**Hand-over after the visit to the lakeside hotel group**

They want a fixed Adirondack chair for their decks and roof terraces: a low garden lounge chair with a seat that falls to the rear, a tall fanned back and broad flat arms. Guests drop into it, lean back for hours and push themselves up by the arms. Expect 400 chairs a year, in small batches.

**Place**
- It stands outside all year in sun, rain and frost. Staff will wash it, but won't paint or oil it.
- A terrace bay allows 1,100 mm of depth and 950 mm of width. The back must stay below window sills at 1,050 mm.
- It reaches the terraces through doors 750 mm clear. Two caretakers finish it there in 15 minutes with one size of hand key.
- One person shifts it for sweeping: 20 kg at most.
- On a flat deck, no foot may stand more than 2 mm clear.

**Comfort**
- Front of the seat 330 to 420 mm above the deck, at least 480 mm clear between the sides.
- Seat falling 10 to 20 degrees, back leaning 20 to 30 degrees from upright.
- Arm tops 520 to 660 mm high at the front, and wide enough there for a 100 mm mug.
- Gaps between the seat's boards 5 to 10 mm, so that rain runs through and small things don't.

**Loads, without damage or tipping**
- 1,600 N spread over the seat
- 1,300 N from someone perching on the front edge
- 1,000 N under one knee
- 560 N against the back, 450 mm up it
- 700 N down on one arm, out to its front end
- 400 N pushing one arm outward

**Money**
Works cost below 480 euros, with no tooling that 400 chairs a year can't repay.

**Our means**
We are a general outdoor furniture works: metal tube and sheet, machine and bench joinery, bending and laminating, paint and powder lines, sewing. The usual trade suppliers provide castings, mouldings, timber, boards and fittings.

---

Positions are in mm from the heel's rear corner on the floor: x forward, z up.

**1. The loads that size the frame**
The knee and the leaning sitter govern. A knee puts 1,000 N on one narrow board. Leaning back turns the back about its foot with 560 N × 0.45 m = 252 N m.

**2. Material for a deck that nobody paints**
Painted softwood needs the upkeep that the hotel refuses. Solid plastic boards don't, but this frame holds about 27 litres of material. At 0.95 kg per litre that is over 25 kg, against a limit of 20. I choose solid teak, sanded and left bare. The chair comes to 17.5 kg. All metal is stainless, since wet teak stains and attacks plain steel.

**3. Getting through a 750 mm door**
The finished chair is 965 deep, 826 wide and 940 high, so a fully glued one won't go straight through. A kit of loose boards would pass, but leaves the caretakers dozens of joints. I split it into four glued units: seat (590 wide), back (about 650 wide) and two sides. Six bolts with 4 mm sockets join them.

**4. Seat side and rear leg in one piece**
Separate rear legs would add two loaded joints near the wet floor. Instead each side of the seat, the stringer, arches down to a flat heel. It is 25 thick and about 88 deep at the slimmest part of the arch. With half of 1,600 N at the middle of a 0.82 m span, the moment is 800 × 0.82 / 4 = 164 N m. The section less a mortise has a modulus of about 27,000 mm³, which gives 6 MPa.

**5. One knee on one slat**
The seat has seven slats of 44 × 18, a shaped rear board and two slats round the front. A slat alone, 540 long, would see 135 N m / 2,376 mm³ = 57 MPa and sag about 14 mm. Slats 25 thick would still see 29 MPa, and nine of them add about 1 kg. A bearer under the middle weighs about 0.3 kg and spreads the knee's load over the neighbours. My estimate, still to be tested, is 12 MPa in the slat and 20 MPa in the bearer, with the knee right over it. Midway between bearer and stringer the slat sees more: 1,000 × 0.27 / 4 = 67.5 N m, or about 28 MPa.

The bearer ends in a front rail of 70 × 18 on edge under the top front slat. For a percher, 1,300 × 0.54 / 4 = 176 N m gives about 15 MPa at its dowel holes.

**6. Tying the back to the arms**
A back held only at the seat would put all 252 N m into one low joint. I tie its middle rail to the arm rails, so that stringer, back and side unit form a triangle. The line from arm bolt to leg bolt passes 217 mm from the lower bolt, so the pull is 252 / 0.217 = 1,161 N, or 581 N a side.

The corner between leg and arm rail must then stay stiff. The 25 mm rail is let 8 mm into the leg over about 60 × 50, glued and screwed, with a bracket over its tongue.

**7. A hollow back from flat boards**
Bent or laminated slats need forms and pressing, which flat boards save. Seven flat slats, 19 thick, stand on flats cut in three rails, each turned 4.3 degrees from the next. This gives a hollow of 1,000 radius. They widen upward and fan by 1.9 degrees each, leaving gaps of 5 to 6.5 mm at the front faces. If the upper rail gave no help, the centre slat would carry 560 × 0.124 = 69 N m at the middle rail, or 15 MPa.

**8. Bolts that mostly clamp**
Threads cut in end grain would strip, so the four rail bolts screw into steel cross dowels. Pegs of 10 mm carry the shear: 581 N / 78.5 mm² = 7.4 MPa at the arm rail. At the leg, a housing 7 deep gives the stringer a shoulder to rest on, with 0.4 mm total play. The bolt there meets a sleeve nut, and also keeps the leg from sliding along the stringer.

Tightening to 1.5 N m gives about 1.5 / (0.2 × 0.006) = 1,250 N. Over the 132 mm² under a rail bolt's head that is 9.5 MPa, about as much as teak takes before it dents. The leg bolts may have to pull harder, so their heads and their sleeve nuts bear on 25 mm washers.

**Making 400 a year without special tooling**
- Stringers, back slats and arms: CNC router, both faces. Their joint holes are blind, except for bolts and nuts.
- Legs, arm rails, brackets, back rails and bearer: CNC router, then drill jigs. Recesses have inside corners of 7 mm radius, which a cutter can reach.
- Seat slats, front slats and front rail: moulded strip, sawn, with routed tenons. All share one shoulder length of 540.
- Nose blocks: strip ripped to a wedge, cut 50 long.
- Rear board: moulded to thickness, then routed to its curve.

**Bought**
- Two M6 × 40 and four M6 × 60 connector bolts with locking patches, two sleeve nuts, four 25 mm washers, four cross dowels
- Thirty 4 mm wood screws
- Twelve 8 mm dowels and six 10 mm pegs, in teak

**Putting it together**
1. Glue the front rail into one stringer and dowel the bearer to it. Add the boards and the other stringer, screw up through the bearer, press the two nose blocks up in glue between front rail and nose slat, and glue in four pegs.
2. Stand the back slats in the lower rail's groove. Glue and screw on the other two rails, plug the holes, and fit cross dowels and pegs.
3. Join each leg, arm rail and bracket, then press the arm on to its dowels.
4. On site, slide the back in from the rear on to its pegs and start its bolts. Add the sides, with a washer under the head of each leg bolt and sleeve nut, and tighten everything on a level floor.

**Check against the brief**
- Bay and sill: met, 965 × 826 × 940.
- Doors: met, widest unit about 650. One key size: met, 4 mm. Fifteen minutes: to be tested.
- Mass: met, 17.5 kg.
- Feet within 2 mm: to be tested.
- Seat front: met, slats at 373 and stringer edges at about 387. Clear width: met, 540.
- Seat fall: met, 11 to 17 degrees behind the rolled front. Back lean: met, 25.3.
- Arms: met, 596 high at the front and 127 at their widest.
- Seat gaps: met, 6.5 to 9.3 between slats and 8.3 at the rear board. That board is 57 wide at its ends, since 54 would leave 11.3. The slit between seat and back narrows to 2 mm and may hold leaves; if it does in the outdoor test, the rear board's curve must be cut back.
- 1,600 N: met by calculation, 6 MPa in the stringers, with the load between heel and front foot.
- 1,300 N at the front: tipping met by calculation, strength still open. With legs leaning 5.5 degrees, the middle of the sloping nose slat would be 52 mm ahead of the feet. Perching wholly on it would make 1,300 × 0.052 = 68 N m forward, against about 172 × 0.385 = 66 from the chair's weight. So the legs lean 10.6 degrees, which brings the feet's front edges to 945, under the middle of that slat. At the slat's front edge, 1,300 × 0.014 = 18 N m then stands against about 172 × 0.43 = 74. The lean puts up to 650 × 0.09 = 59 N m into each leg at the stringer, or 2.5 MPa. The nose slat would see up to 1.3 times the knee's 23 MPa below, or 30 MPa, and the front rail's twist at its tenons must be worked out before release. To be tested.
- 1,000 N knee: to be tested. The nose slat has no bearer and would see about 70 MPa on its tenons alone. Two blocks, glued between it and the front rail at the rail's thirds, carry it: 1,000 × 0.18 / 4 = 45 N m, or about 23 MPa. It is still a weak one, like the seat slats midway between bearer and stringer, at about 28 MPa. A knee right over a block makes 1,000 × 0.036 = 36 N m, which pulls at about 1.5 MPa on the glue at the block's top, and it twists the rail; the test must cover both, and the seat slats at that midway point.
- 560 N on the back: missed by an empty chair, which tips back: 560 × 0.455 = 255 N m about the heels, against about 87 from its weight. A sitter's weight on the seat holds it down, from (255 − 87) / 0.5 = 336 N. Strength is to be tested. The middle rail sees at most 38 MPa, but the glued corner between leg and arm rail carries 581 × 0.2 = about 116 N m.
- 700 N on an arm: 700 × 0.081 = 57 N m at the leg's front edge, 8 MPa in the arm. The glued joints are to be tested. At the arm's outer edge, 95 mm outside the leg, 700 N makes 67 N m against about 55 from the chair's weight, so an empty chair tips sideways. But a palm is some 80 mm wide and presses about 40 mm in from the edge, where the trade's tipping tests load an arm too: 700 × 0.055 = 39 N m, so it stands: met.
- 400 N outward: missed by an empty chair, which tips sideways: 400 × 0.587 = 235 N m against about 55 from its weight. A sitter holds it down from (235 − 55) / 0.318 = 566 N; whether an empty chair must stand either push is a question for the hotel. Strength, with a sitter in the seat, is to be tested. If the leg bolt takes it alone, it pulls with about 400 × 0.325 / 0.05 = 2,600 N, and its bare head would press at about 20 MPa and dent the teak. So washers 25 mm wide lie under it, in a wider recess, and under the sleeve nut's head, though they show: 2,600 / 436 = 6 MPa.
- Years outdoors without paint: to be tested.
- Works cost: not costed, so 480 euros isn't shown; timber, fittings, jigs and working time must be priced before release. Flat boards, moulded strip and the absence of forms serve it.

design.py (build123d, millimetres) builds the pieces and their assembly, and ends with product, the parts list, where each made piece names the folder of its shop programs. Its other words: bodies: what moves as one, the first standing still; joins: how the copies of a body hold; order: each copy with the way it comes from, and how far; carries: the load of its use; yearly: how many are made in a year; spec: the ratings, loads, sizes and flows of such a product.

FILE: design.py
"""Adirondack chair in solid teak: a glued seat, a fan back and two side units, joined by six bolts."""

from math import cos, radians, tan

from build123d import *


RIGHT, LEFT = 1, -1  # as the sitter sees them
ROUND, EASE = 3, 2  # edge radius of the large boards, and of the small ones
CORNER_R, BLEND_R = 4, 8  # of an outline's sharp and blunt corners
POCKET_R = 7  # in the corner of a routed recess
FIT = 0.2  # play of a joint; the glued ones are degreased and take epoxy

# Stringers: corners as (x from the heel, height, radius), over the top to the nose and back underneath
STRINGER_CORNERS = [(0, 0, 0), (0, 94, 130), (172, 181, 1500), (412, 267, 900), (652, 317, 2600), (865, 388, 30),
                    (922, 386, BLEND_R), (965, 353, BLEND_R), (960, 287, BLEND_R),
                    (918, 273, 220), (762, 253, 1300), (555, 208, 2500), (325, 136, 3000), (104, 48, 200), (50, 0, 0)]
STRINGER_GRAIN = 19  # the grain runs from heel to nose
SEAT_HALF, STRINGER_T = 270, 25

# Seat: each board is placed by the middle of its top face (x, height, slope)
SLAT_W, SLAT_PITCH, SLAT_TURN, DISHED_SLATS = 44, 53, 1, 7
FIRST_SLAT, TOP_SLAT, NOSE_SLAT = (541, 290.5, 11), (900.5, 372.5, -1), (944.5, 352, -45)
UNDERCUT = 20  # of the edges of the two front slats, so that their gaps stay open round the nose
BOARD_AT, BOARD_W, BOARD_BOW = (483, 279.3, 12), 57, 38
SEAT_T = 18
FRONT_RAIL_W = 70  # stands on edge under the top slat and carries it
NOSE_BLOCK_L, NOSE_BLOCK_FACE, NOSE_BLOCK_DOWN = 50, 28, (58, 5)  # wedges between the front rail and the nose slat; down: their lower and upper edges, from the rail's top edge
TENON_L, TENON_T, LEAD_IN = 18, 10, 1  # round-edged, to fill a routed mortise
SLAT_TENON_W, BOARD_TENON_W, FRONT_RAIL_TENON_W = 30, 40, 44
MORTISE_DEPTH = TENON_L + 1
BEARER_T, BEARER_REAR_H, BEARER_FRONT_H, BEARER_GRAIN = 25, 30, 44, 12  # under the middle of the seat, it shares a knee's load among the slats
BEARER_DROP, BEARER_DOWELS_DOWN = 3, (12, 27)  # of its front end and its dowels, from the front rail's top edge

# Legs
LEG_X, LEG_W, LEG_H, LEG_LEAN = 905, 78, 569.5, 10.6  # the lean brings the foot under the nose slat
LEG_T, HOUSING, SWELL = 30, 7, 0.2  # the stringer is let into the leg between close shoulders
LAP = 8  # the arm rail is let into the leg's top, and its tongue runs on behind the bracket
LEG_OUT = SEAT_HALF + STRINGER_T - HOUSING + LEG_T
RAIL_IN = LEG_OUT - LAP

# Arms, their rails and brackets: x runs forward from the middle of the leg's top
ARM_T, ARM_SLOPE, ARM_FRONT, ARM_REAR = 18, 4, 120, -577
ARM_CORNERS = [(ARM_REAR, 310, 15), (ARM_FRONT, 283, 35), (ARM_FRONT, 416, 70), (ARM_REAR, 385, 55)]  # (x, out from the middle, radius)
ARM_RAIL_REAR, ARM_RAIL_RAKE, ARM_RAIL_FRONT_H, ARM_RAIL_REAR_H = -541, 14, 50, 46
BRACKET_X, BRACKET_T, BRACKET_H, BRACKET_TOE_H = 15, 18, 120, 8
RAIL_SCREW_AT, BRACKET_SCREWS_DOWN = (-11, -27), (48, 99)
ARM_RAIL_T, BRACKET_TOE, BRACKET_SLOPE = 25, 18, 22
LEG_DOWELS_X, RAIL_DOWELS_X = (-27, 27), (-100, -280, -460)

# Back: heights run up the slats from the lower bolts, depths forward from them
BACK_AT, BACK_LEAN, BACK_FACE, HOLLOW_R = (460, 223), 25.3, -26, 1000
BACK_T, BACK_SLAT_W, BACK_TAPER = 19, 70, 0.9  # the taper of each edge, in degrees
PAIRS, BACK_TURN, BACK_FAN = 3, 4.3, 1.9  # slats each side of the centre one; degrees from slat to slat round the hollow, and across the fan
BACK_TOPS, BACK_CORNER_R, BACK_CROWN = (806, 796, 716, 635), 75, 9  # from the centre slat outward
RAIL_H = 28
UPPER_RAIL = dict(height=537, half=305, rear=-78, end=-20)  # rear, end: depth of the rear edge in the middle and at the ends
MIDDLE_RAIL = dict(height=326, half=RAIL_IN, rear=-78, end=-45)
LOWER_RAIL_H, LOWER_RAIL_TOP, LOWER_RAIL_END, GROOVE_DEPTH, GROOVE_WALL = 46, 27, -32, 15, 10
LOWER_PEG_DEPTHS, MIDDLE_PEG_DEPTH = (-17, 14), -33  # pegs place the back and carry it, so that its bolts only clamp
REBATE_L = 18  # under each end of the lower rail, which slides on to the pegs up to a stop
SECOND_SCREW_IN = 24  # the outer slats, next to the arms, have two screws in the middle rail
FLAT_OVERRUN = 2  # a slat's flat on a rail runs on into the next gap

# Fittings: M6 furniture connector bolts with a nylon locking patch, tightened dry to 1.5 N m, and 4 mm countersunk screws
BOLT_D, BOLT_HEAD_D, BOLT_HEAD_H, KEY, KEY_DEPTH = 6, 14.5, 2, 4, 2.6
BOLT_HOLE, BOLT_RECESS_D, BOLT_RECESS = 6.5, 15, 2
DRAIN_D = BOLT_HOLE
LEG_BOLT_Z, ARM_BOLT_DEPTH = 314, -19
LEG_BOLT_L, RAIL_BOLT_L, RAIL_BOLT_BORE = 40, 60, 41
BARREL_D, BARREL_L, BARREL_SLOT, BARREL_IN, BARREL_HOLE = 10, 14, 1.5, 30, 10.1  # M6 cross dowel, set in epoxy at the works, in line on a waxed bolt
SLEEVE_D, SLEEVE_L, SLEEVE_THREAD, SLEEVE_HEAD_D, SLEEVE_HEAD_H, SLEEVE_HOLE = 8, 20, 17, 17, 2, 8.2  # M6 sleeve nut
WASHER_D, WASHER_HOLE, WASHER_T, WASHER_RECESS_D = 25, 8.4, 1.5, 25.5  # under the heads of the leg bolts and of their sleeve nuts
SCREW_D, SCREW_HEAD_D, HEAD_HOLE, SCREW_HOLE, PILOT = 4, 8, 8.1, 4.5, 2.8
TIP_ROOM = 0.5  # of a pilot hole beyond its screw
SCREW_L = {"Side screw": 35, "Bracket screw": 60, "Seat screw": 35, "Middle screw": 40, "Back screw": 30}
LEG_BITE, SEAT_BITE, BACK_BITE = 18, 14, 15  # how far the screws enter the legs and the slats
DOWEL_D, DOWEL_L, DOWEL_OUT, DOWEL_ROOM = 8, 30, 11, 1  # out: what stands out of the piece that takes it first
PEG_D = 10  # a stouter dowel, glued at one end only
PLUG_D = 9.5  # cut from face grain, tapped home in glue, and sanded level
PLUG_L, PLUG_LEAD = 5, 0.3  # it seats on a step above the screw's head


def side(out, x=0, z=0, angle=0):
    """A place on the sitter's right, seen from that side: its z points outward."""
    return Plane.XZ.offset(out).location * Location((x, z), angle)


def left(place):
    """The mirrored place on the sitter's left."""
    p, turn = place.position, place.orientation
    return Location((p.X, -p.Y, p.Z), (-turn.X, turn.Y, -turn.Z))


def both(places):
    return [*places, *map(left, places)]


def within(piece, places, rise=0):
    """The places in a piece's own coordinates, raised along their axes."""
    return [piece.inverse() * place * Pos(Z=rise) for place in places]


def seat_place(x, z, slope):
    """A seat board lies with its x across the chair and its underside at z = 0."""
    return side(0, x, z, slope) * Plane((0, -SEAT_T, 0), x_dir=(0, 0, 1), z_dir=(0, 1, 0)).location


def facet(k):
    """The plane of the rear face of back slat k, counted from the centre."""
    return BACK * Pos(Z=BACK_FACE + HOLLOW_R) * Rot(X=k * BACK_TURN) * Pos(Z=-HOLLOW_R - BACK_T)


def back_slat_place(k):
    return facet(k) * Rot(Z=k * BACK_FAN)


def back_slat_half(height):
    return BACK_SLAT_W / 2 + height * tan(radians(BACK_TAPER))


def rail_place(height):
    """A back rail lies with its x across the chair, y forward and z up the back."""
    return BACK * Plane((height, 0, 0), x_dir=(0, 1, 0), z_dir=(1, 0, 0)).location


def on_rail(k, height, across):
    """The point of a back rail's outline that lies behind slat k, so far out from the slat's middle."""
    p = (rail_place(height).inverse() * facet(k) * Pos(height, height * tan(radians(k * BACK_FAN)) + across)).position
    return Vector(p.X, p.Y)


def rail_fixings(spots, height, half, rear, end):
    """Where a back rail's screws enter the slats, and where their plugs lie, square to its rear edge."""
    radius = (half**2 + (end - rear) ** 2) / (2 * (end - rear))
    centre, joints, plugs = Vector(0, rear + radius), [], []
    for k, across in spots:
        joint = on_rail(k, height, across)
        way = (joint - centre).normalized()
        joints.append(rail_place(height) * Plane(joint, x_dir=(0, 0, 1), z_dir=way).location)
        plugs.append(rail_place(height) * Plane(centre + way * radius, x_dir=(0, 0, 1), z_dir=way).location)
    return joints, plugs


def heads(screw, joints, bite):
    """The places of the screws that reach so far past these joints."""
    return [joint * Pos(Z=SCREW_L[screw] - bite) for joint in joints]


def bracket_reach(down):
    return BRACKET_TOE + (BRACKET_H - BRACKET_TOE_H - down) * tan(radians(BRACKET_SLOPE))


def leg_middle(z):
    return LEG_X - z * tan(radians(LEG_LEAN))


# Places of the pieces in the middle and on the right
STRINGER = side(SEAT_HALF, angle=STRINGER_GRAIN)
LEG = side(LEG_OUT - LEG_T, LEG_X, 0, 90 + LEG_LEAN)
ARM_RAIL = side(RAIL_IN, leg_middle(LEG_H), LEG_H, ARM_SLOPE)
ARM = ARM_RAIL * Pos(Z=-RAIL_IN) * Rot(X=90)
BRACKET = ARM_RAIL * Pos(BRACKET_X, 0, LAP) * Rot(Z=-90)
BOARD = seat_place(*BOARD_AT)
FRONT_RAIL = seat_place(*TOP_SLAT) * Pos(0, -SEAT_T / 2, -FRONT_RAIL_W / 2) * Rot(X=-90)
DISH_R = SLAT_PITCH / radians(SLAT_TURN)
SEAT_SLATS = [seat_place(*FIRST_SLAT) * Pos(Z=SEAT_T + DISH_R) * Rot(X=k * SLAT_TURN) * Pos(Z=-SEAT_T - DISH_R) for k in range(DISHED_SLATS)]
FRONT_SLATS = [seat_place(*TOP_SLAT), seat_place(*NOSE_SLAT)]
NOSE_BLOCKS = [FRONT_RAIL * Pos(hand * SEAT_HALF / 3, 0, SEAT_T) for hand in (RIGHT, LEFT)]  # on the front rail's front face, at its thirds
SHOULDER = Plane((SEAT_HALF, 0, TENON_T / 2), x_dir=(0, 1, 0), z_dir=(1, 0, 0)).location  # of a seat board's right tenon, in the board
BEARER = side(-BEARER_T / 2, angle=BEARER_GRAIN)
BEARER_END = FRONT_RAIL * Pos(0, -FRONT_RAIL_W / 2) * Rot(X=180)  # on the front rail's rear face, at its top edge
BACK = side(0, *BACK_AT, 90 + BACK_LEAN) * Rot(X=90)
LOWER, MIDDLE, UPPER = (rail_place(height) for height in (0, MIDDLE_RAIL["height"], UPPER_RAIL["height"]))

# Places of the fittings: z points out of the hole
LEG_BOLT = side(LEG_OUT, leg_middle(LEG_BOLT_Z), LEG_BOLT_Z)
SLEEVE = LEG_BOLT * Pos(Z=SEAT_HALF - LEG_OUT) * Rot(X=180)
WASHERS = both([LEG_BOLT * Pos(Z=-BOLT_RECESS - WASHER_T), SLEEVE])
LOWER_END, MIDDLE_END = LOWER * Pos(SEAT_HALF, 0) * Rot(Y=90), MIDDLE * Pos(RAIL_IN, ARM_BOLT_DEPTH) * Rot(Y=90)
LOWER_BOLT, ARM_BOLT = LOWER_END * Pos(Z=STRINGER_T), MIDDLE_END * Pos(Z=ARM_RAIL_T)
LOWER_BARREL, MIDDLE_BARREL = (end * Pos(BARREL_L / 2, 0, -BARREL_IN) * Rot(Y=90) for end in (LOWER_END, MIDDLE_END))
LOWER_PEGS = [LOWER * Pos(SEAT_HALF, depth, LOWER_RAIL_TOP - LOWER_RAIL_H + PEG_D / 2) * Rot(Y=-90) for depth in LOWER_PEG_DEPTHS]
MIDDLE_PEG = MIDDLE * Pos(RAIL_IN, MIDDLE_PEG_DEPTH) * Rot(Y=90)
LEG_DOWELS = [ARM * Pos(x, RAIL_IN - (LEG_T - LAP) / 2) * Rot(X=180) for x in LEG_DOWELS_X]
RAIL_DOWELS = [ARM * Pos(x, RAIL_IN + ARM_RAIL_T / 2) * Rot(X=180) for x in RAIL_DOWELS_X]
BEARER_DOWELS = [BEARER_END * Pos(Y=-down) * Rot(X=180) for down in BEARER_DOWELS_DOWN]
DOWEL_BORE = DOWEL_L - DOWEL_OUT + DOWEL_ROOM

# Screws, each placed by its joint, where it enters its pilot hole; the bracket's upper one also pins the arm rail's tongue
RAIL_JOINT, RAIL_PLUG = (ARM_RAIL * Pos(*RAIL_SCREW_AT, z) for z in (0, ARM_RAIL_T))
BRACKET_PLUGS = [BRACKET * Pos(down, 0, bracket_reach(down)) * Rot(Y=BRACKET_SLOPE) for down in BRACKET_SCREWS_DOWN]
TONGUE_JOINT, TOE_JOINT = (plug * Pos(Z=-(bracket_reach(down) + lap) / cos(radians(BRACKET_SLOPE))) for plug, down, lap in zip(BRACKET_PLUGS, BRACKET_SCREWS_DOWN, (LAP, 0)))
SEAT_JOINTS = [place * Rot(X=180) for place in (BOARD, *SEAT_SLATS)]
UPPER_SPOTS = [(k, 0) for k in range(-PAIRS, PAIRS + 1)]  # (slat, how far from its middle)
MIDDLE_SPOTS = [*UPPER_SPOTS, (-PAIRS, SECOND_SCREW_IN), (PAIRS, -SECOND_SCREW_IN)]
(MIDDLE_JOINTS, MIDDLE_PLUGS), (UPPER_JOINTS, UPPER_PLUGS) = rail_fixings(MIDDLE_SPOTS, **MIDDLE_RAIL), rail_fixings(UPPER_SPOTS, **UPPER_RAIL)
RAIL_SCREW, TOE_SCREW = heads("Side screw", [RAIL_JOINT, TOE_JOINT], LEG_BITE)
BRACKET_SCREWS = [*heads("Bracket screw", [TONGUE_JOINT], LEG_BITE), TOE_SCREW]
SEAT_SCREWS = heads("Seat screw", SEAT_JOINTS, SEAT_BITE)
MIDDLE_SCREWS, UPPER_SCREWS = heads("Middle screw", MIDDLE_JOINTS, BACK_BITE), heads("Back screw", UPPER_JOINTS, BACK_BITE)
SINK_RIM = (HEAD_HOLE - SCREW_HEAD_D) / 2  # from a screw's head up to where its countersink begins


def rounded_outline(corners):
    """A face from corners (x, y, radius)."""
    with BuildSketch(mode=Mode.PRIVATE) as outline:
        with BuildLine():
            Polyline([corner[:2] for corner in corners], close=True)
        make_face()
        for x, y, radius in corners:
            if radius:
                fillet(outline.vertices().sort_by_distance((x, y))[0], radius)
    return outline.face()


def handed(right, hand):
    """A left piece is the right one mirrored."""
    return right if hand == RIGHT else right.mirror(Plane.XZ)


def rims(part, axis=Axis.Z):
    """The edges round both faces of a board."""
    levels = part.edges().group_by(axis)
    return levels[0] + levels[-1]


def mortises():
    """Place and length of each mortise in the right stringer."""
    boards = [(BOARD, BOARD_TENON_W), *[(place, SLAT_TENON_W) for place in SEAT_SLATS + FRONT_SLATS], (FRONT_RAIL, FRONT_RAIL_TENON_W)]
    return [(STRINGER.inverse() * place * SHOULDER, width + FIT) for place, width in boards]


def stringer_outline():
    return rounded_outline(STRINGER_CORNERS).rotate(Axis.Z, -STRINGER_GRAIN)


def make_stringer(hand):
    with BuildPart() as stringer:
        extrude(stringer_outline(), STRINGER_T, dir=(0, 0, 1))
        fillet(rims(stringer), ROUND)
        for place, length in mortises():
            with BuildSketch(place):
                SlotOverall(length, TENON_T + FIT)
        extrude(amount=MORTISE_DEPTH, mode=Mode.SUBTRACT)
        with Locations(within(STRINGER, [LOWER_BOLT])):
            CounterBoreHole(BOLT_HOLE / 2, BOLT_RECESS_D / 2, BOLT_RECESS)
        with Locations(within(STRINGER, [SLEEVE])):
            Hole(SLEEVE_HOLE / 2)
        with Locations(within(STRINGER, LOWER_PEGS)):
            Hole(PEG_D / 2, DOWEL_BORE)
    return handed(stringer.part, hand)


def tenons(width):
    """Both bare-faced tenons of a seat board, level with its underside."""
    with BuildPart(mode=Mode.PRIVATE) as tenon:
        with BuildSketch(SHOULDER):
            SlotOverall(width, TENON_T)
        extrude(amount=TENON_L)
        chamfer(tenon.edges().group_by(Axis.X)[-1], LEAD_IN)
    return [tenon.part, tenon.part.mirror(Plane.YZ)]


def strip_section(width, undercut=0):
    top, bottom = width / 2, width / 2 - SEAT_T * tan(radians(undercut))
    return rounded_outline([(-bottom, 0, EASE), (bottom, 0, EASE), (top, SEAT_T, EASE), (-top, SEAT_T, EASE)])


def tenoned_strip(width, tenon_width, undercut=0):
    with BuildPart(mode=Mode.PRIVATE) as strip:
        extrude(Plane.YZ * strip_section(width, undercut), SEAT_HALF, both=True)
        add(tenons(tenon_width))
    return strip.part


def make_seat_slat():
    with BuildPart() as slat:
        add(tenoned_strip(SLAT_W, SLAT_TENON_W))
        Hole(PILOT / 2, SEAT_BITE + TIP_ROOM)
    return slat.part


def make_front_slat():
    return tenoned_strip(SLAT_W, SLAT_TENON_W, UNDERCUT)


def make_front_rail():
    with BuildPart() as rail:
        add(tenoned_strip(FRONT_RAIL_W, FRONT_RAIL_TENON_W))
        with Locations(within(FRONT_RAIL, BEARER_DOWELS)):
            Hole(DOWEL_D / 2, DOWEL_OUT + DOWEL_ROOM)
    return rail.part


def nose_block_outline():
    """A wedge with one face on the front rail and one under the nose slat."""
    corners = [*[FRONT_SLATS[1] * Pos(Y=way * NOSE_BLOCK_FACE / 2) for way in (-1, 1)], *[FRONT_RAIL * Pos(0, down - FRONT_RAIL_W / 2, SEAT_T) for down in NOSE_BLOCK_DOWN]]
    return rounded_outline([(place.position.Y, place.position.Z, 0) for place in within(NOSE_BLOCKS[0], corners)])


def make_nose_block():
    with BuildPart() as block:
        extrude(Plane.YZ * nose_block_outline(), NOSE_BLOCK_L / 2, both=True)
    return block.part


def board_bow():
    """The seat board's rear edge, which follows the hollow of the back."""
    return Edge.make_three_point_arc((-SEAT_HALF, -BOARD_W / 2), (0, -BOARD_W / 2 - BOARD_BOW), (SEAT_HALF, -BOARD_W / 2))


def make_seat_board():
    with BuildPart() as board:
        with BuildSketch():
            with BuildLine():
                add(board_bow())
                Polyline((SEAT_HALF, -BOARD_W / 2), (SEAT_HALF, BOARD_W / 2), (-SEAT_HALF, BOARD_W / 2), (-SEAT_HALF, -BOARD_W / 2))
            make_face()
        extrude(amount=SEAT_T, dir=(0, 0, 1))
        fillet(board.edges().filter_by(Axis.X), EASE)
        add(tenons(BOARD_TENON_W))
        Hole(PILOT / 2, SEAT_BITE + TIP_ROOM)
    return board.part


def bearer_outline():
    """A flat for each board on top, and a square end against the front rail."""
    flats = [place * Pos(Y=way * width / 2) for place, width in [(BOARD, BOARD_W), *[(slat, SLAT_W) for slat in SEAT_SLATS]] for way in (-1, 1)]
    corners = [*flats, BEARER_END * Pos(Y=-BEARER_DROP), BEARER_END * Pos(Y=-BEARER_FRONT_H), flats[0] * Pos(Z=-BEARER_REAR_H)]
    return rounded_outline([(place.position.X, place.position.Y, 0) for place in within(BEARER, corners)])


def make_seat_bearer():
    with BuildPart() as bearer:
        extrude(bearer_outline(), BEARER_T, dir=(0, 0, 1))
        with Locations(within(BEARER, SEAT_SCREWS, SINK_RIM)):
            CounterSinkHole(SCREW_HOLE / 2, HEAD_HOLE / 2, counter_sink_angle=90)
        with Locations(within(BEARER, BEARER_DOWELS)):
            Hole(DOWEL_D / 2, DOWEL_BORE)
    return bearer.part


def leg_outline():
    top, half = LEG_H / cos(radians(LEG_LEAN)), LEG_W / 2
    foot_cut, top_cut = half * tan(radians(LEG_LEAN)), half * tan(radians(LEG_LEAN - ARM_SLOPE))
    return rounded_outline([(-foot_cut, -half, 0), (top - top_cut, -half, 0), (top + top_cut, half, 0), (foot_cut, half, 0)])


def housing_outline():
    """The stringer where it crosses the leg: it rests on the lower shoulder, and the upper one stops the leg from rocking."""
    crossing = stringer_outline().moved(Pos(X=SWELL / 2) * LEG.inverse() * STRINGER * Pos(Z=STRINGER_T - HOUSING))
    return Face(crossing.outer_wire().offset_2d((SWELL + FIT) / 2))


def lap_outline():
    """The arm rail where it crosses the leg, open above."""
    return arm_rail_outline(top=ARM_T).moved(LEG.inverse() * ARM_RAIL)

def make_leg(hand):
    with BuildPart() as leg:
        extrude(leg_outline(), LEG_T, dir=(0, 0, 1))
        fillet(leg.edges().filter_by(Axis.X), ROUND)
        extrude(housing_outline(), HOUSING, dir=(0, 0, 1), mode=Mode.SUBTRACT)
        extrude(lap_outline(), LAP, dir=(0, 0, 1), mode=Mode.SUBTRACT)
        with Locations(within(LEG, [LEG_BOLT])):
            CounterBoreHole(BOLT_HOLE / 2, WASHER_RECESS_D / 2, BOLT_RECESS + WASHER_T)
        with Locations(within(LEG, [RAIL_JOINT, TONGUE_JOINT, TOE_JOINT])):
            Hole(PILOT / 2, LEG_BITE + TIP_ROOM)
        with Locations(within(LEG, LEG_DOWELS)):
            Hole(DOWEL_D / 2, DOWEL_BORE)
    return handed(leg.part, hand)


def arm_rail_outline(top=0):
    front = BRACKET_X + BRACKET_T / 2
    return rounded_outline([(ARM_RAIL_REAR, top, 0), (ARM_RAIL_REAR + ARM_RAIL_RAKE, -ARM_RAIL_REAR_H, CORNER_R), (front, -ARM_RAIL_FRONT_H, POCKET_R), (front, top, 0)])


def make_arm_rail(hand):
    with BuildPart() as rail:
        extrude(arm_rail_outline(), ARM_RAIL_T, dir=(0, 0, 1))
        fillet([edge for edge in rims(rail) if edge.center().Y < -1], EASE)
        with Locations((BRACKET_X - BRACKET_T / 2, 0, LAP)):  # leaves the tongue
            Box(2 * BRACKET_T, BRACKET_H, ARM_RAIL_T, align=(Align.MIN, Align.CENTER, Align.MIN), mode=Mode.SUBTRACT)
        with Locations(within(ARM_RAIL, [TONGUE_JOINT])):
            Hole(SCREW_HOLE / 2)
        with Locations(within(ARM_RAIL, [MIDDLE_PEG])):
            Hole((PEG_D + FIT) / 2, DOWEL_OUT + DOWEL_ROOM)
        with Locations(within(ARM_RAIL, [ARM_BOLT])):
            CounterBoreHole(BOLT_HOLE / 2, BOLT_RECESS_D / 2, BOLT_RECESS)
        with Locations(within(ARM_RAIL, [RAIL_SCREW], SINK_RIM)):
            CounterSinkHole(SCREW_HOLE / 2, HEAD_HOLE / 2, counter_sink_angle=90)
        with Locations(within(ARM_RAIL, [RAIL_PLUG])):
            Hole(PLUG_D / 2, PLUG_L)
        with Locations(within(ARM_RAIL, RAIL_DOWELS)):
            Hole(DOWEL_D / 2, DOWEL_BORE)
    return handed(rail.part, hand)


def bracket_outline():
    corners = [(0, 0, 0), (BRACKET_H, 0, 0), (BRACKET_H, BRACKET_TOE, CORNER_R), (BRACKET_H - BRACKET_TOE_H, BRACKET_TOE, BLEND_R), (0, bracket_reach(0), 0)]
    return Plane.XZ * rounded_outline(corners)

def make_bracket():
    with BuildPart() as bracket:
        extrude(bracket_outline(), BRACKET_T / 2, both=True)
        fillet([edge for edge in rims(bracket, Axis.Y) if edge.center().X > 1 and edge.center().Z > 1], EASE)
        with Locations(within(BRACKET, BRACKET_SCREWS, SINK_RIM)):
            CounterSinkHole(SCREW_HOLE / 2, HEAD_HOLE / 2, counter_sink_angle=90)
        with Locations(within(BRACKET, BRACKET_PLUGS)):
            Hole(PLUG_D / 2, PLUG_L)
    return bracket.part


def make_arm(hand):
    with BuildPart() as arm:
        extrude(rounded_outline(ARM_CORNERS), ARM_T, dir=(0, 0, -1))
        fillet(rims(arm), ROUND)
        with Locations(within(ARM, LEG_DOWELS + RAIL_DOWELS)):
            Hole(DOWEL_D / 2, DOWEL_OUT + DOWEL_ROOM)
    return handed(arm.part, hand)


def back_slat_outline(k):
    """A tapered slat, its foot cut to stand in the groove; the centre one is crowned, the others have a round outer corner."""
    fan, floor, top = radians(k * BACK_FAN), LOWER_RAIL_TOP - GROOVE_DEPTH, BACK_TOPS[k]
    inner, outer = ((floor / cos(fan) + y * tan(fan), y) for y in (-back_slat_half(floor), back_slat_half(floor)))
    if k:
        return rounded_outline([(*inner, 0), (top, -back_slat_half(top), CORNER_R), (top, back_slat_half(top), BACK_CORNER_R), (*outer, 0)])
    shoulder = top - BACK_CROWN
    with BuildSketch(mode=Mode.PRIVATE) as outline:
        with BuildLine():
            crown = ThreePointArc((shoulder, -back_slat_half(shoulder)), (top, 0), (shoulder, back_slat_half(shoulder)))
            Polyline(crown @ 1, outer, inner, crown @ 0)
        make_face()
        fillet(outline.vertices().group_by(Axis.X)[-1], BLEND_R)
    return outline.face()


def back_slat_joints(k):
    return [joint for (slat, _), joint in zip(MIDDLE_SPOTS + UPPER_SPOTS, MIDDLE_JOINTS + UPPER_JOINTS) if slat == k]


def make_back_slat(k, hand=RIGHT):
    with BuildPart() as slat:
        extrude(back_slat_outline(k), BACK_T, dir=(0, 0, 1))
        fillet([edge for edge in rims(slat) if edge.center().X > LOWER_RAIL_TOP], ROUND)
        with Locations(within(back_slat_place(k), back_slat_joints(k))):
            Hole(PILOT / 2, BACK_BITE + TIP_ROOM)
    return handed(slat.part, hand)


def rail_outline(height, half, rear, end):
    """A back rail: an arc behind, and in front a flat for each slat."""
    flats = [on_rail(k, height, FLAT_OVERRUN + way * back_slat_half(height)) for k in range(PAIRS + 1) for way in (-1, 1)]
    flats[-1] += (flats[-1] - flats[-2]) * ((half - flats[-1].X) / (flats[-1] - flats[-2]).X)
    front = [(-p.X, p.Y) for p in flats[:0:-1]] + [(p.X, p.Y) for p in flats[1:]]
    with BuildSketch(mode=Mode.PRIVATE) as outline:
        with BuildLine():
            ThreePointArc((half, end), (0, rear), (-half, end))
            Polyline((-half, end), *front, (half, end))
        make_face()
    return outline.face()


def make_upper_rail():
    with BuildPart() as rail:
        extrude(rail_outline(**UPPER_RAIL), RAIL_H / 2, both=True)
        fillet(rail.edges().filter_by(GeomType.CIRCLE), EASE)
        with Locations(within(UPPER, UPPER_SCREWS, SINK_RIM)):
            CounterSinkHole(SCREW_HOLE / 2, HEAD_HOLE / 2, counter_sink_angle=90)
        with Locations(within(UPPER, UPPER_PLUGS)):
            Hole(PLUG_D / 2, PLUG_L)
    return rail.part


def make_middle_rail():
    with BuildPart() as rail:
        extrude(rail_outline(**MIDDLE_RAIL), RAIL_H / 2, both=True)
        fillet(rail.edges().filter_by(GeomType.CIRCLE), EASE)
        with Locations(within(MIDDLE, MIDDLE_SCREWS, SINK_RIM)):
            CounterSinkHole(SCREW_HOLE / 2, HEAD_HOLE / 2, counter_sink_angle=90)
        with Locations(within(MIDDLE, MIDDLE_PLUGS)):
            Hole(PLUG_D / 2, PLUG_L)
        with Locations(within(MIDDLE, both([MIDDLE_END]))):
            Hole(BOLT_HOLE / 2, RAIL_BOLT_BORE)
        with Locations(within(MIDDLE, both([MIDDLE_BARREL]))):
            Hole(BARREL_HOLE / 2, BARREL_L)
        with Locations(within(MIDDLE, both([MIDDLE_PEG]))):
            Hole(PEG_D / 2, DOWEL_BORE)
    return rail.part


def lower_rail_outline():
    """As long as the seat boards between their shoulders; its round corners lead it in between the stringers."""
    front = BACK_FACE + HOLLOW_R - ((HOLLOW_R - GROOVE_WALL) ** 2 - SEAT_HALF**2) ** 0.5
    with BuildSketch(mode=Mode.PRIVATE) as outline:
        with BuildLine():
            rear = ThreePointArc((SEAT_HALF, LOWER_RAIL_END), (0, BACK_FACE - BACK_T - GROOVE_WALL), (-SEAT_HALF, LOWER_RAIL_END))
            hollow = ThreePointArc((SEAT_HALF, front), (0, BACK_FACE + GROOVE_WALL), (-SEAT_HALF, front))
            Line(rear @ 0, hollow @ 0)
            Line(rear @ 1, hollow @ 1)
        make_face()
        fillet(outline.vertices(), CORNER_R)
    return outline.face()


def rebate_outline(hand):
    """Open to the front and to the end; its rear wall stops against the rear peg."""
    inner, outer, stop = hand * (SEAT_HALF - REBATE_L), hand * (SEAT_HALF + REBATE_L), LOWER_PEG_DEPTHS[0] - PEG_D / 2
    return rounded_outline([(outer, stop, 0), (inner, stop, POCKET_R), (inner, -2 * stop, 0), (outer, -2 * stop, 0)])


def groove_wall(radius):
    """The corners of one wall of the lower rail's groove, a flat to each slat, running out past both ends."""
    corner = Vector(0, -radius / cos(radians(BACK_TURN / 2)))
    wall = [corner.rotate(Axis.Z, (k - 0.5) * BACK_TURN) + Vector(0, BACK_FACE + HOLLOW_R) for k in range(-PAIRS, PAIRS + 2)]
    return [wall[0] * 1.25 - wall[1] * 0.25, *wall[1:-1], wall[-1] * 1.25 - wall[-2] * 0.25]


def groove_outline():
    return rounded_outline([(p.X, p.Y, 0) for p in groove_wall(HOLLOW_R + BACK_T + FIT / 2) + groove_wall(HOLLOW_R - FIT / 2)[::-1]])


def drains():
    """Rain leaves the groove under each gap between the slats, by the rear wall, where it is lowest."""
    return [Pos(p.X, p.Y, LOWER_RAIL_TOP) for p in groove_wall(HOLLOW_R + BACK_T - DRAIN_D / 2 - FIT)[1:-1]]


def make_lower_rail():
    with BuildPart() as rail:
        extrude(Pos(Z=LOWER_RAIL_TOP) * lower_rail_outline(), LOWER_RAIL_H, dir=(0, 0, -1))
        fillet(rims(rail), EASE)
        extrude(Pos(Z=LOWER_RAIL_TOP) * groove_outline(), GROOVE_DEPTH, dir=(0, 0, -1), mode=Mode.SUBTRACT)
        for hand in (RIGHT, LEFT):
            extrude(Pos(Z=LOWER_RAIL_TOP - LOWER_RAIL_H) * rebate_outline(hand), PEG_D, dir=(0, 0, 1), mode=Mode.SUBTRACT)
        with Locations(drains()):
            Hole(DRAIN_D / 2)
        with Locations(within(LOWER, both([LOWER_END]))):
            Hole(BOLT_HOLE / 2, RAIL_BOLT_BORE)
        with Locations(within(LOWER, both([LOWER_BARREL]))):
            Hole(BARREL_HOLE / 2, BARREL_L)
    return rail.part


def make_plug(length=PLUG_L):
    with BuildPart() as plug:
        Cylinder(PLUG_D / 2, length, align=(Align.CENTER, Align.CENTER, Align.MAX))
        chamfer(plug.edges().sort_by(Axis.Z)[0], PLUG_LEAD)
    return plug.part


def make_bolt(length):
    with BuildPart() as bolt:
        with BuildSketch(Plane.XZ):
            with BuildLine():
                dome = RadiusArc((BOLT_HEAD_D / 2, 0.8), (KEY * 0.75, BOLT_HEAD_H), -BOLT_HEAD_D)
                Polyline(dome @ 1, (0, BOLT_HEAD_H), (0, -length), (BOLT_D / 2, -length), (BOLT_D / 2, 0), (BOLT_HEAD_D / 2, 0), dome @ 0)
            make_face()
        revolve(axis=Axis.Z)
        with BuildSketch(Plane.XY.offset(BOLT_HEAD_H)):
            RegularPolygon(KEY / 2, 6, major_radius=False)
        extrude(amount=-KEY_DEPTH, mode=Mode.SUBTRACT)
    return bolt.part


def make_cross_dowel():
    with BuildPart() as barrel:
        Cylinder(BARREL_D / 2, BARREL_L, align=(Align.CENTER, Align.CENTER, Align.MAX))
        Box(BARREL_D, BARREL_SLOT, 2 * BARREL_SLOT, mode=Mode.SUBTRACT)
        with Locations(Location((0, 0, -BARREL_L / 2), (0, 90, 0))):
            Hole(BOLT_D / 2)
    return barrel.part


def make_sleeve_nut():
    with BuildPart() as nut:
        Cylinder(SLEEVE_HEAD_D / 2, SLEEVE_HEAD_H, align=(Align.CENTER, Align.CENTER, Align.MIN))
        fillet(nut.edges().group_by(Axis.Z)[-1], SLEEVE_HEAD_H / 2)
        Cylinder(SLEEVE_D / 2, SLEEVE_L, align=(Align.CENTER, Align.CENTER, Align.MAX))
        with Locations((0, 0, -SLEEVE_L)):
            Hole(BOLT_D / 2, SLEEVE_THREAD)
        with BuildSketch(Plane.XY.offset(SLEEVE_HEAD_H)):
            RegularPolygon(KEY / 2, 6, major_radius=False)
        extrude(amount=-KEY, mode=Mode.SUBTRACT)
    return nut.part


def make_washer():
    with BuildPart() as washer:
        Cylinder(WASHER_D / 2, WASHER_T, align=(Align.CENTER, Align.CENTER, Align.MIN))
        Hole(WASHER_HOLE / 2)
    return washer.part


def make_screw(length):  # its cross recess is left off
    shank, head = SCREW_D / 2, SCREW_HEAD_D / 2
    with BuildPart() as screw:
        with BuildSketch(Plane.XZ):
            Polygon((0, 0), (0, -length), (0.15, -length), (shank, 1.2 * SCREW_D - length), (shank, shank - head), (head, 0), align=None)
        revolve(axis=Axis.Z)
    return screw.part


def make_dowel(diameter):  # its glue flutes are left off
    with BuildPart() as dowel:
        with Locations((0, 0, DOWEL_OUT)):
            Cylinder(diameter / 2, DOWEL_L, align=(Align.CENTER, Align.CENTER, Align.MAX))
        chamfer(dowel.edges().filter_by(GeomType.CIRCLE), LEAD_IN)
    return dowel.part


BOLTS = both([LEG_BOLT]) + both([LOWER_BOLT, ARM_BOLT])
BARRELS, PEGS = both([LOWER_BARREL, MIDDLE_BARREL]), both(LOWER_PEGS) + both([MIDDLE_PEG])
SIDE_PLUGS = both([RAIL_PLUG, *BRACKET_PLUGS])
PLUGS = SIDE_PLUGS + MIDDLE_PLUGS + UPPER_PLUGS

if __name__ == "__main__":
    seat_slat, front_slat, bracket, plug, dowel, peg = make_seat_slat(), make_front_slat(), make_bracket(), make_plug(), make_dowel(DOWEL_D), make_dowel(PEG_D)
    leg_bolt, rail_bolt, cross_dowel, sleeve_nut = make_bolt(LEG_BOLT_L), make_bolt(RAIL_BOLT_L), make_cross_dowel(), make_sleeve_nut()
    nose_block, washer = make_nose_block(), make_washer()
    side_screw, bracket_screw, seat_screw, middle_screw, back_screw = map(make_screw, SCREW_L.values())
    sunk = Pos(Z=-BOLT_RECESS)
    assembly = Compound(children=[
        STRINGER * make_stringer(RIGHT),  # Right stringer-1
        left(STRINGER) * make_stringer(LEFT),  # Left stringer-1
        BOARD * make_seat_board(),  # Seat board-1
        *[place * seat_slat for place in SEAT_SLATS],  # Seat slat
        *[place * front_slat for place in FRONT_SLATS],  # Front slat
        FRONT_RAIL * make_front_rail(),  # Front rail-1
        *[place * nose_block for place in NOSE_BLOCKS],  # Nose block
        BEARER * make_seat_bearer(),  # Seat bearer-1
        LOWER * make_lower_rail(),  # Lower rail-1
        MIDDLE * make_middle_rail(),  # Middle rail-1
        UPPER * make_upper_rail(),  # Upper rail-1
        back_slat_place(0) * make_back_slat(0),  # Centre back slat-1
        back_slat_place(1) * make_back_slat(1, RIGHT),  # Right inner back slat-1
        back_slat_place(-1) * make_back_slat(1, LEFT),  # Left inner back slat-1
        back_slat_place(2) * make_back_slat(2, RIGHT),  # Right second back slat-1
        back_slat_place(-2) * make_back_slat(2, LEFT),  # Left second back slat-1
        back_slat_place(3) * make_back_slat(3, RIGHT),  # Right outer back slat-1
        back_slat_place(-3) * make_back_slat(3, LEFT),  # Left outer back slat-1
        LEG * make_leg(RIGHT),  # Right leg-1
        left(LEG) * make_leg(LEFT),  # Left leg-1
        ARM_RAIL * make_arm_rail(RIGHT),  # Right arm rail-1
        left(ARM_RAIL) * make_arm_rail(LEFT),  # Left arm rail-1
        ARM * make_arm(RIGHT),  # Right arm-1
        left(ARM) * make_arm(LEFT),  # Left arm-1
        *[place * bracket for place in both([BRACKET])],  # Bracket
        *[place * plug for place in PLUGS],  # Plug
        *[place * dowel for place in both(LEG_DOWELS + RAIL_DOWELS) + BEARER_DOWELS],  # Dowel
        *[place * peg for place in PEGS],  # Peg
        *[place * side_screw for place in both([RAIL_SCREW, TOE_SCREW])],  # Side screw
        *[place * bracket_screw for place in both(BRACKET_SCREWS[:1])],  # Bracket screw
        *[place * seat_screw for place in SEAT_SCREWS],  # Seat screw
        *[place * middle_screw for place in MIDDLE_SCREWS],  # Middle screw
        *[place * back_screw for place in UPPER_SCREWS],  # Back screw
        *[place * sunk * leg_bolt for place in BOLTS[:2]],  # Leg bolt
        *[place * sunk * rail_bolt for place in BOLTS[2:]],  # Rail bolt
        *[place * Pos(Z=WASHER_T) * sleeve_nut for place in both([SLEEVE])],  # Sleeve nut
        *[place * washer for place in WASHERS],  # Washer
        *[place * cross_dowel for place in BARRELS],  # Cross dowel
    ])


def copies(name, first, last):
    return [f"{name}-{n}" for n in range(first, last + 1)]


def put(names, place, travel=70):
    """An assembly step: the copies come in along the place's z."""
    return {"put": names, "from": list(Plane(place).z_dir), "travel": travel}


def put_each(name, places, first=1):
    return [put([f"{name}-{n}"], place) for n, place in enumerate(places, first)]


def side_unit(hand, n):
    """Assembly steps and glue joints of the right (n = 0) or left (n = 1) side unit."""
    leg, rail, arm, bracket = f"{hand} leg-1", f"{hand} arm rail-1", f"{hand} arm-1", f"Bracket-{n + 1}"
    dowels, holes = copies("Dowel", 5 * n + 1, 5 * n + 5), SIDE_PLUGS[3 * n:3 * n + 3]
    steps = [{"put": [leg]}, put([rail], holes[0]), put([bracket], holes[0]), put([f"Bracket screw-{n + 1}"], holes[1]), *put_each("Side screw", holes[::2], 2 * n + 1),
             *put_each("Plug", holes, 3 * n + 1), put(dowels, LEG_DOWELS[0]), put([arm], LEG_DOWELS[0])]
    glued = [(rail, leg), (bracket, leg), (bracket, rail), (arm, rail), (arm, leg), (arm, bracket),
             *[(d, arm) for d in dowels], *[(d, leg) for d in dowels[:2]], *[(d, rail) for d in dowels[2:]]]
    return steps, glued


def connector_bolt(length):
    return {"bought": f"furniture connector bolt M6 x {length}, 4 mm hex socket, stainless, nylon locking patch", **BLACK,
            "threads": [{"male": True, "d": BOLT_D, "pitch": 1, "from": [0, 0, -length], "to": [0, 0, 0]}]}


HANDS = ("Right", "Left")
SEAT, FRONT_EDGE = ["Seat board-1", *copies("Seat slat", 1, DISHED_SLATS), *copies("Front slat", 1, 2)], "Front slat-1"
BACK_SLATS = ["Centre back slat", *[f"{hand} {which} back slat" for which in ("inner", "second", "outer") for hand in HANDS]]

WOODEN = [*[f"{hand} {piece}" for piece in ("stringer", "leg", "arm rail", "arm") for hand in HANDS], *BACK_SLATS,
          "Seat board", "Seat slat", "Front slat", "Front rail", "Nose block", "Seat bearer", "Lower rail", "Middle rail", "Upper rail", "Bracket", "Plug"]
STAINLESS, TEAK = {"material": "stainless steel 316", "finish": "stainless steel"}, {"material": "teak", "finish": "teak"}
BLACK = {**STAINLESS, "finish": "blackened steel"}
(RIGHT_STEPS, RIGHT_GLUED), (LEFT_STEPS, LEFT_GLUED) = side_unit("Right", 0), side_unit("Left", 1)
PLUGGED = ["Right arm rail-1", *2 * ["Bracket-1"], "Left arm rail-1", *2 * ["Bracket-2"], *len(MIDDLE_PLUGS) * ["Middle rail-1"], *len(UPPER_PLUGS) * ["Upper rail-1"]]
PEGGED = [*2 * ["Right stringer-1"], *2 * ["Left stringer-1"], *2 * ["Middle rail-1"]]
GLUED = [*[(board, f"{hand} stringer-1") for board in [*SEAT, "Front rail-1"] for hand in HANDS], (FRONT_EDGE, "Front rail-1"),
         *[(dowel, piece) for dowel in copies("Dowel", 11, 12) for piece in ("Seat bearer-1", "Front rail-1")],
         *[(block, piece) for block in copies("Nose block", 1, 2) for piece in ("Front rail-1", "Front slat-2")],
         *[(f"{slat}-1", f"{rail} rail-1") for slat in BACK_SLATS for rail in ("Lower", "Middle", "Upper")],
         *zip(copies("Peg", 1, len(PEGS)), PEGGED), *zip(copies("Plug", 1, len(PLUGS)), PLUGGED),
         *zip(copies("Cross dowel", 1, len(BARRELS)), 2 * ["Lower rail-1", "Middle rail-1"]), *RIGHT_GLUED, *LEFT_GLUED]

product = {
    "name": "Adirondack chair",
    "yearly": 400,
    "pieces": {
        **{name: {"folder": name.lower().replace(" ", "_"), **TEAK} for name in WOODEN},
        **{name: {"bought": f"WOOD {SCREW_D}x{length}", **STAINLESS} for name, length in SCREW_L.items()},
        "Leg bolt": {**connector_bolt(LEG_BOLT_L), "grams": 10},
        "Rail bolt": {**connector_bolt(RAIL_BOLT_L), "grams": 13},
        "Cross dowel": {"bought": "cross dowel barrel nut M6, 10 x 14, slotted, stainless", **STAINLESS, "grams": 7,
                        "threads": [{"male": False, "d": BOLT_D, "pitch": 1, "from": [-BARREL_D / 2, 0, -BARREL_L / 2], "to": [BARREL_D / 2, 0, -BARREL_L / 2]}]},
        "Sleeve nut": {"bought": "sleeve nut M6 x 20, flat head 17, hexagon socket 4, stainless", **BLACK, "grams": 8,
                       "threads": [{"male": False, "d": BOLT_D, "pitch": 1, "from": [0, 0, -SLEEVE_L], "to": [0, 0, SLEEVE_THREAD - SLEEVE_L]}]},
        "Washer": {"bought": f"penny washer M8, {WASHER_D} x {WASHER_T}, stainless", **STAINLESS, "grams": 5},
        "Dowel": {"bought": f"wood dowel {DOWEL_D} x {DOWEL_L}, teak, fluted", **TEAK, "grams": 1},
        "Peg": {"bought": f"wood dowel {PEG_D} x {DOWEL_L}, teak, fluted", **TEAK, "grams": 1.5},
    },
    "bodies": {"chair": []},
    "joins": [[a, b, "glue"] for a, b in GLUED],
    "order": [
        {"put": ["Left stringer-1"]}, put(["Front rail-1"], STRINGER), put(copies("Dowel", 11, 12), BEARER_END), put(["Seat bearer-1"], BEARER_END),
        put(SEAT, STRINGER), put(["Right stringer-1"], STRINGER), *put_each("Seat screw", SEAT_SCREWS),
        put(copies("Nose block", 1, 2), FRONT_RAIL * Rot(X=-90)), *put_each("Peg", PEGS[:4]),
        {"group": "back", "steps": [
            {"put": ["Lower rail-1"]}, put([f"{slat}-1" for slat in BACK_SLATS], LOWER), put(["Middle rail-1", "Upper rail-1"], MIDDLE_SCREWS[PAIRS], 100),
            *put_each("Middle screw", MIDDLE_SCREWS), *put_each("Back screw", UPPER_SCREWS), *put_each("Plug", MIDDLE_PLUGS + UPPER_PLUGS, len(SIDE_PLUGS) + 1),
            *put_each("Cross dowel", BARRELS), *put_each("Peg", PEGS[4:], 5)]},
        put(["@back"], BOARD * Rot(X=90), 700), put(["Rail bolt-1"], BOLTS[0]), put(["Rail bolt-3"], BOLTS[1]),
        {"group": "right side", "steps": RIGHT_STEPS}, put(["@right side"], BOLTS[0], 150), put(["Washer-2"], BOLTS[1]), put(["Sleeve nut-1"], BOLTS[1]), put(["Washer-1"], BOLTS[0]), put(["Leg bolt-1", "Rail bolt-2"], BOLTS[0]),
        {"group": "left side", "steps": LEFT_STEPS}, put(["@left side"], BOLTS[1], 150), put(["Washer-4"], BOLTS[0]), put(["Sleeve nut-2"], BOLTS[0]), put(["Washer-3"], BOLTS[1]), put(["Leg bolt-2", "Rail bolt-4"], BOLTS[1]),
    ],
    "carries": [{"on": SEAT[:6], "newtons": 1600}],

    "spec": {"size": [965, 826, 940], "grams": 17500, "loads": [
        {"on": FRONT_EDGE, "newtons": 1300, "way": [0, 0, -1]},  # sitting on the front edge
        {"on": "Seat slat-4", "newtons": 1000, "way": [0, 0, -1], "at": list((SEAT_SLATS[3] * Pos(Z=SEAT_T)).position)},  # kneeling on one slat
        {"on": "Centre back slat-1", "newtons": 560, "way": list(-Plane(BACK).z_dir),
         "at": list((BACK * Pos(450, 0, BACK_FACE)).position)},  # leaning back, which really spreads over three slats
        {"on": "Right arm-1", "newtons": 700, "way": [0, 0, -1],
         "at": list((ARM * Pos(0, RAIL_IN + ARM_RAIL_T, -ARM_T)).position)},  # pushing up out of the seat
        {"on": "Right arm-1", "newtons": 400, "way": [0, -1, 0], "at": list((ARM * Pos(0, RAIL_IN, -ARM_T)).position)}]},  # pushing the arms apart
}
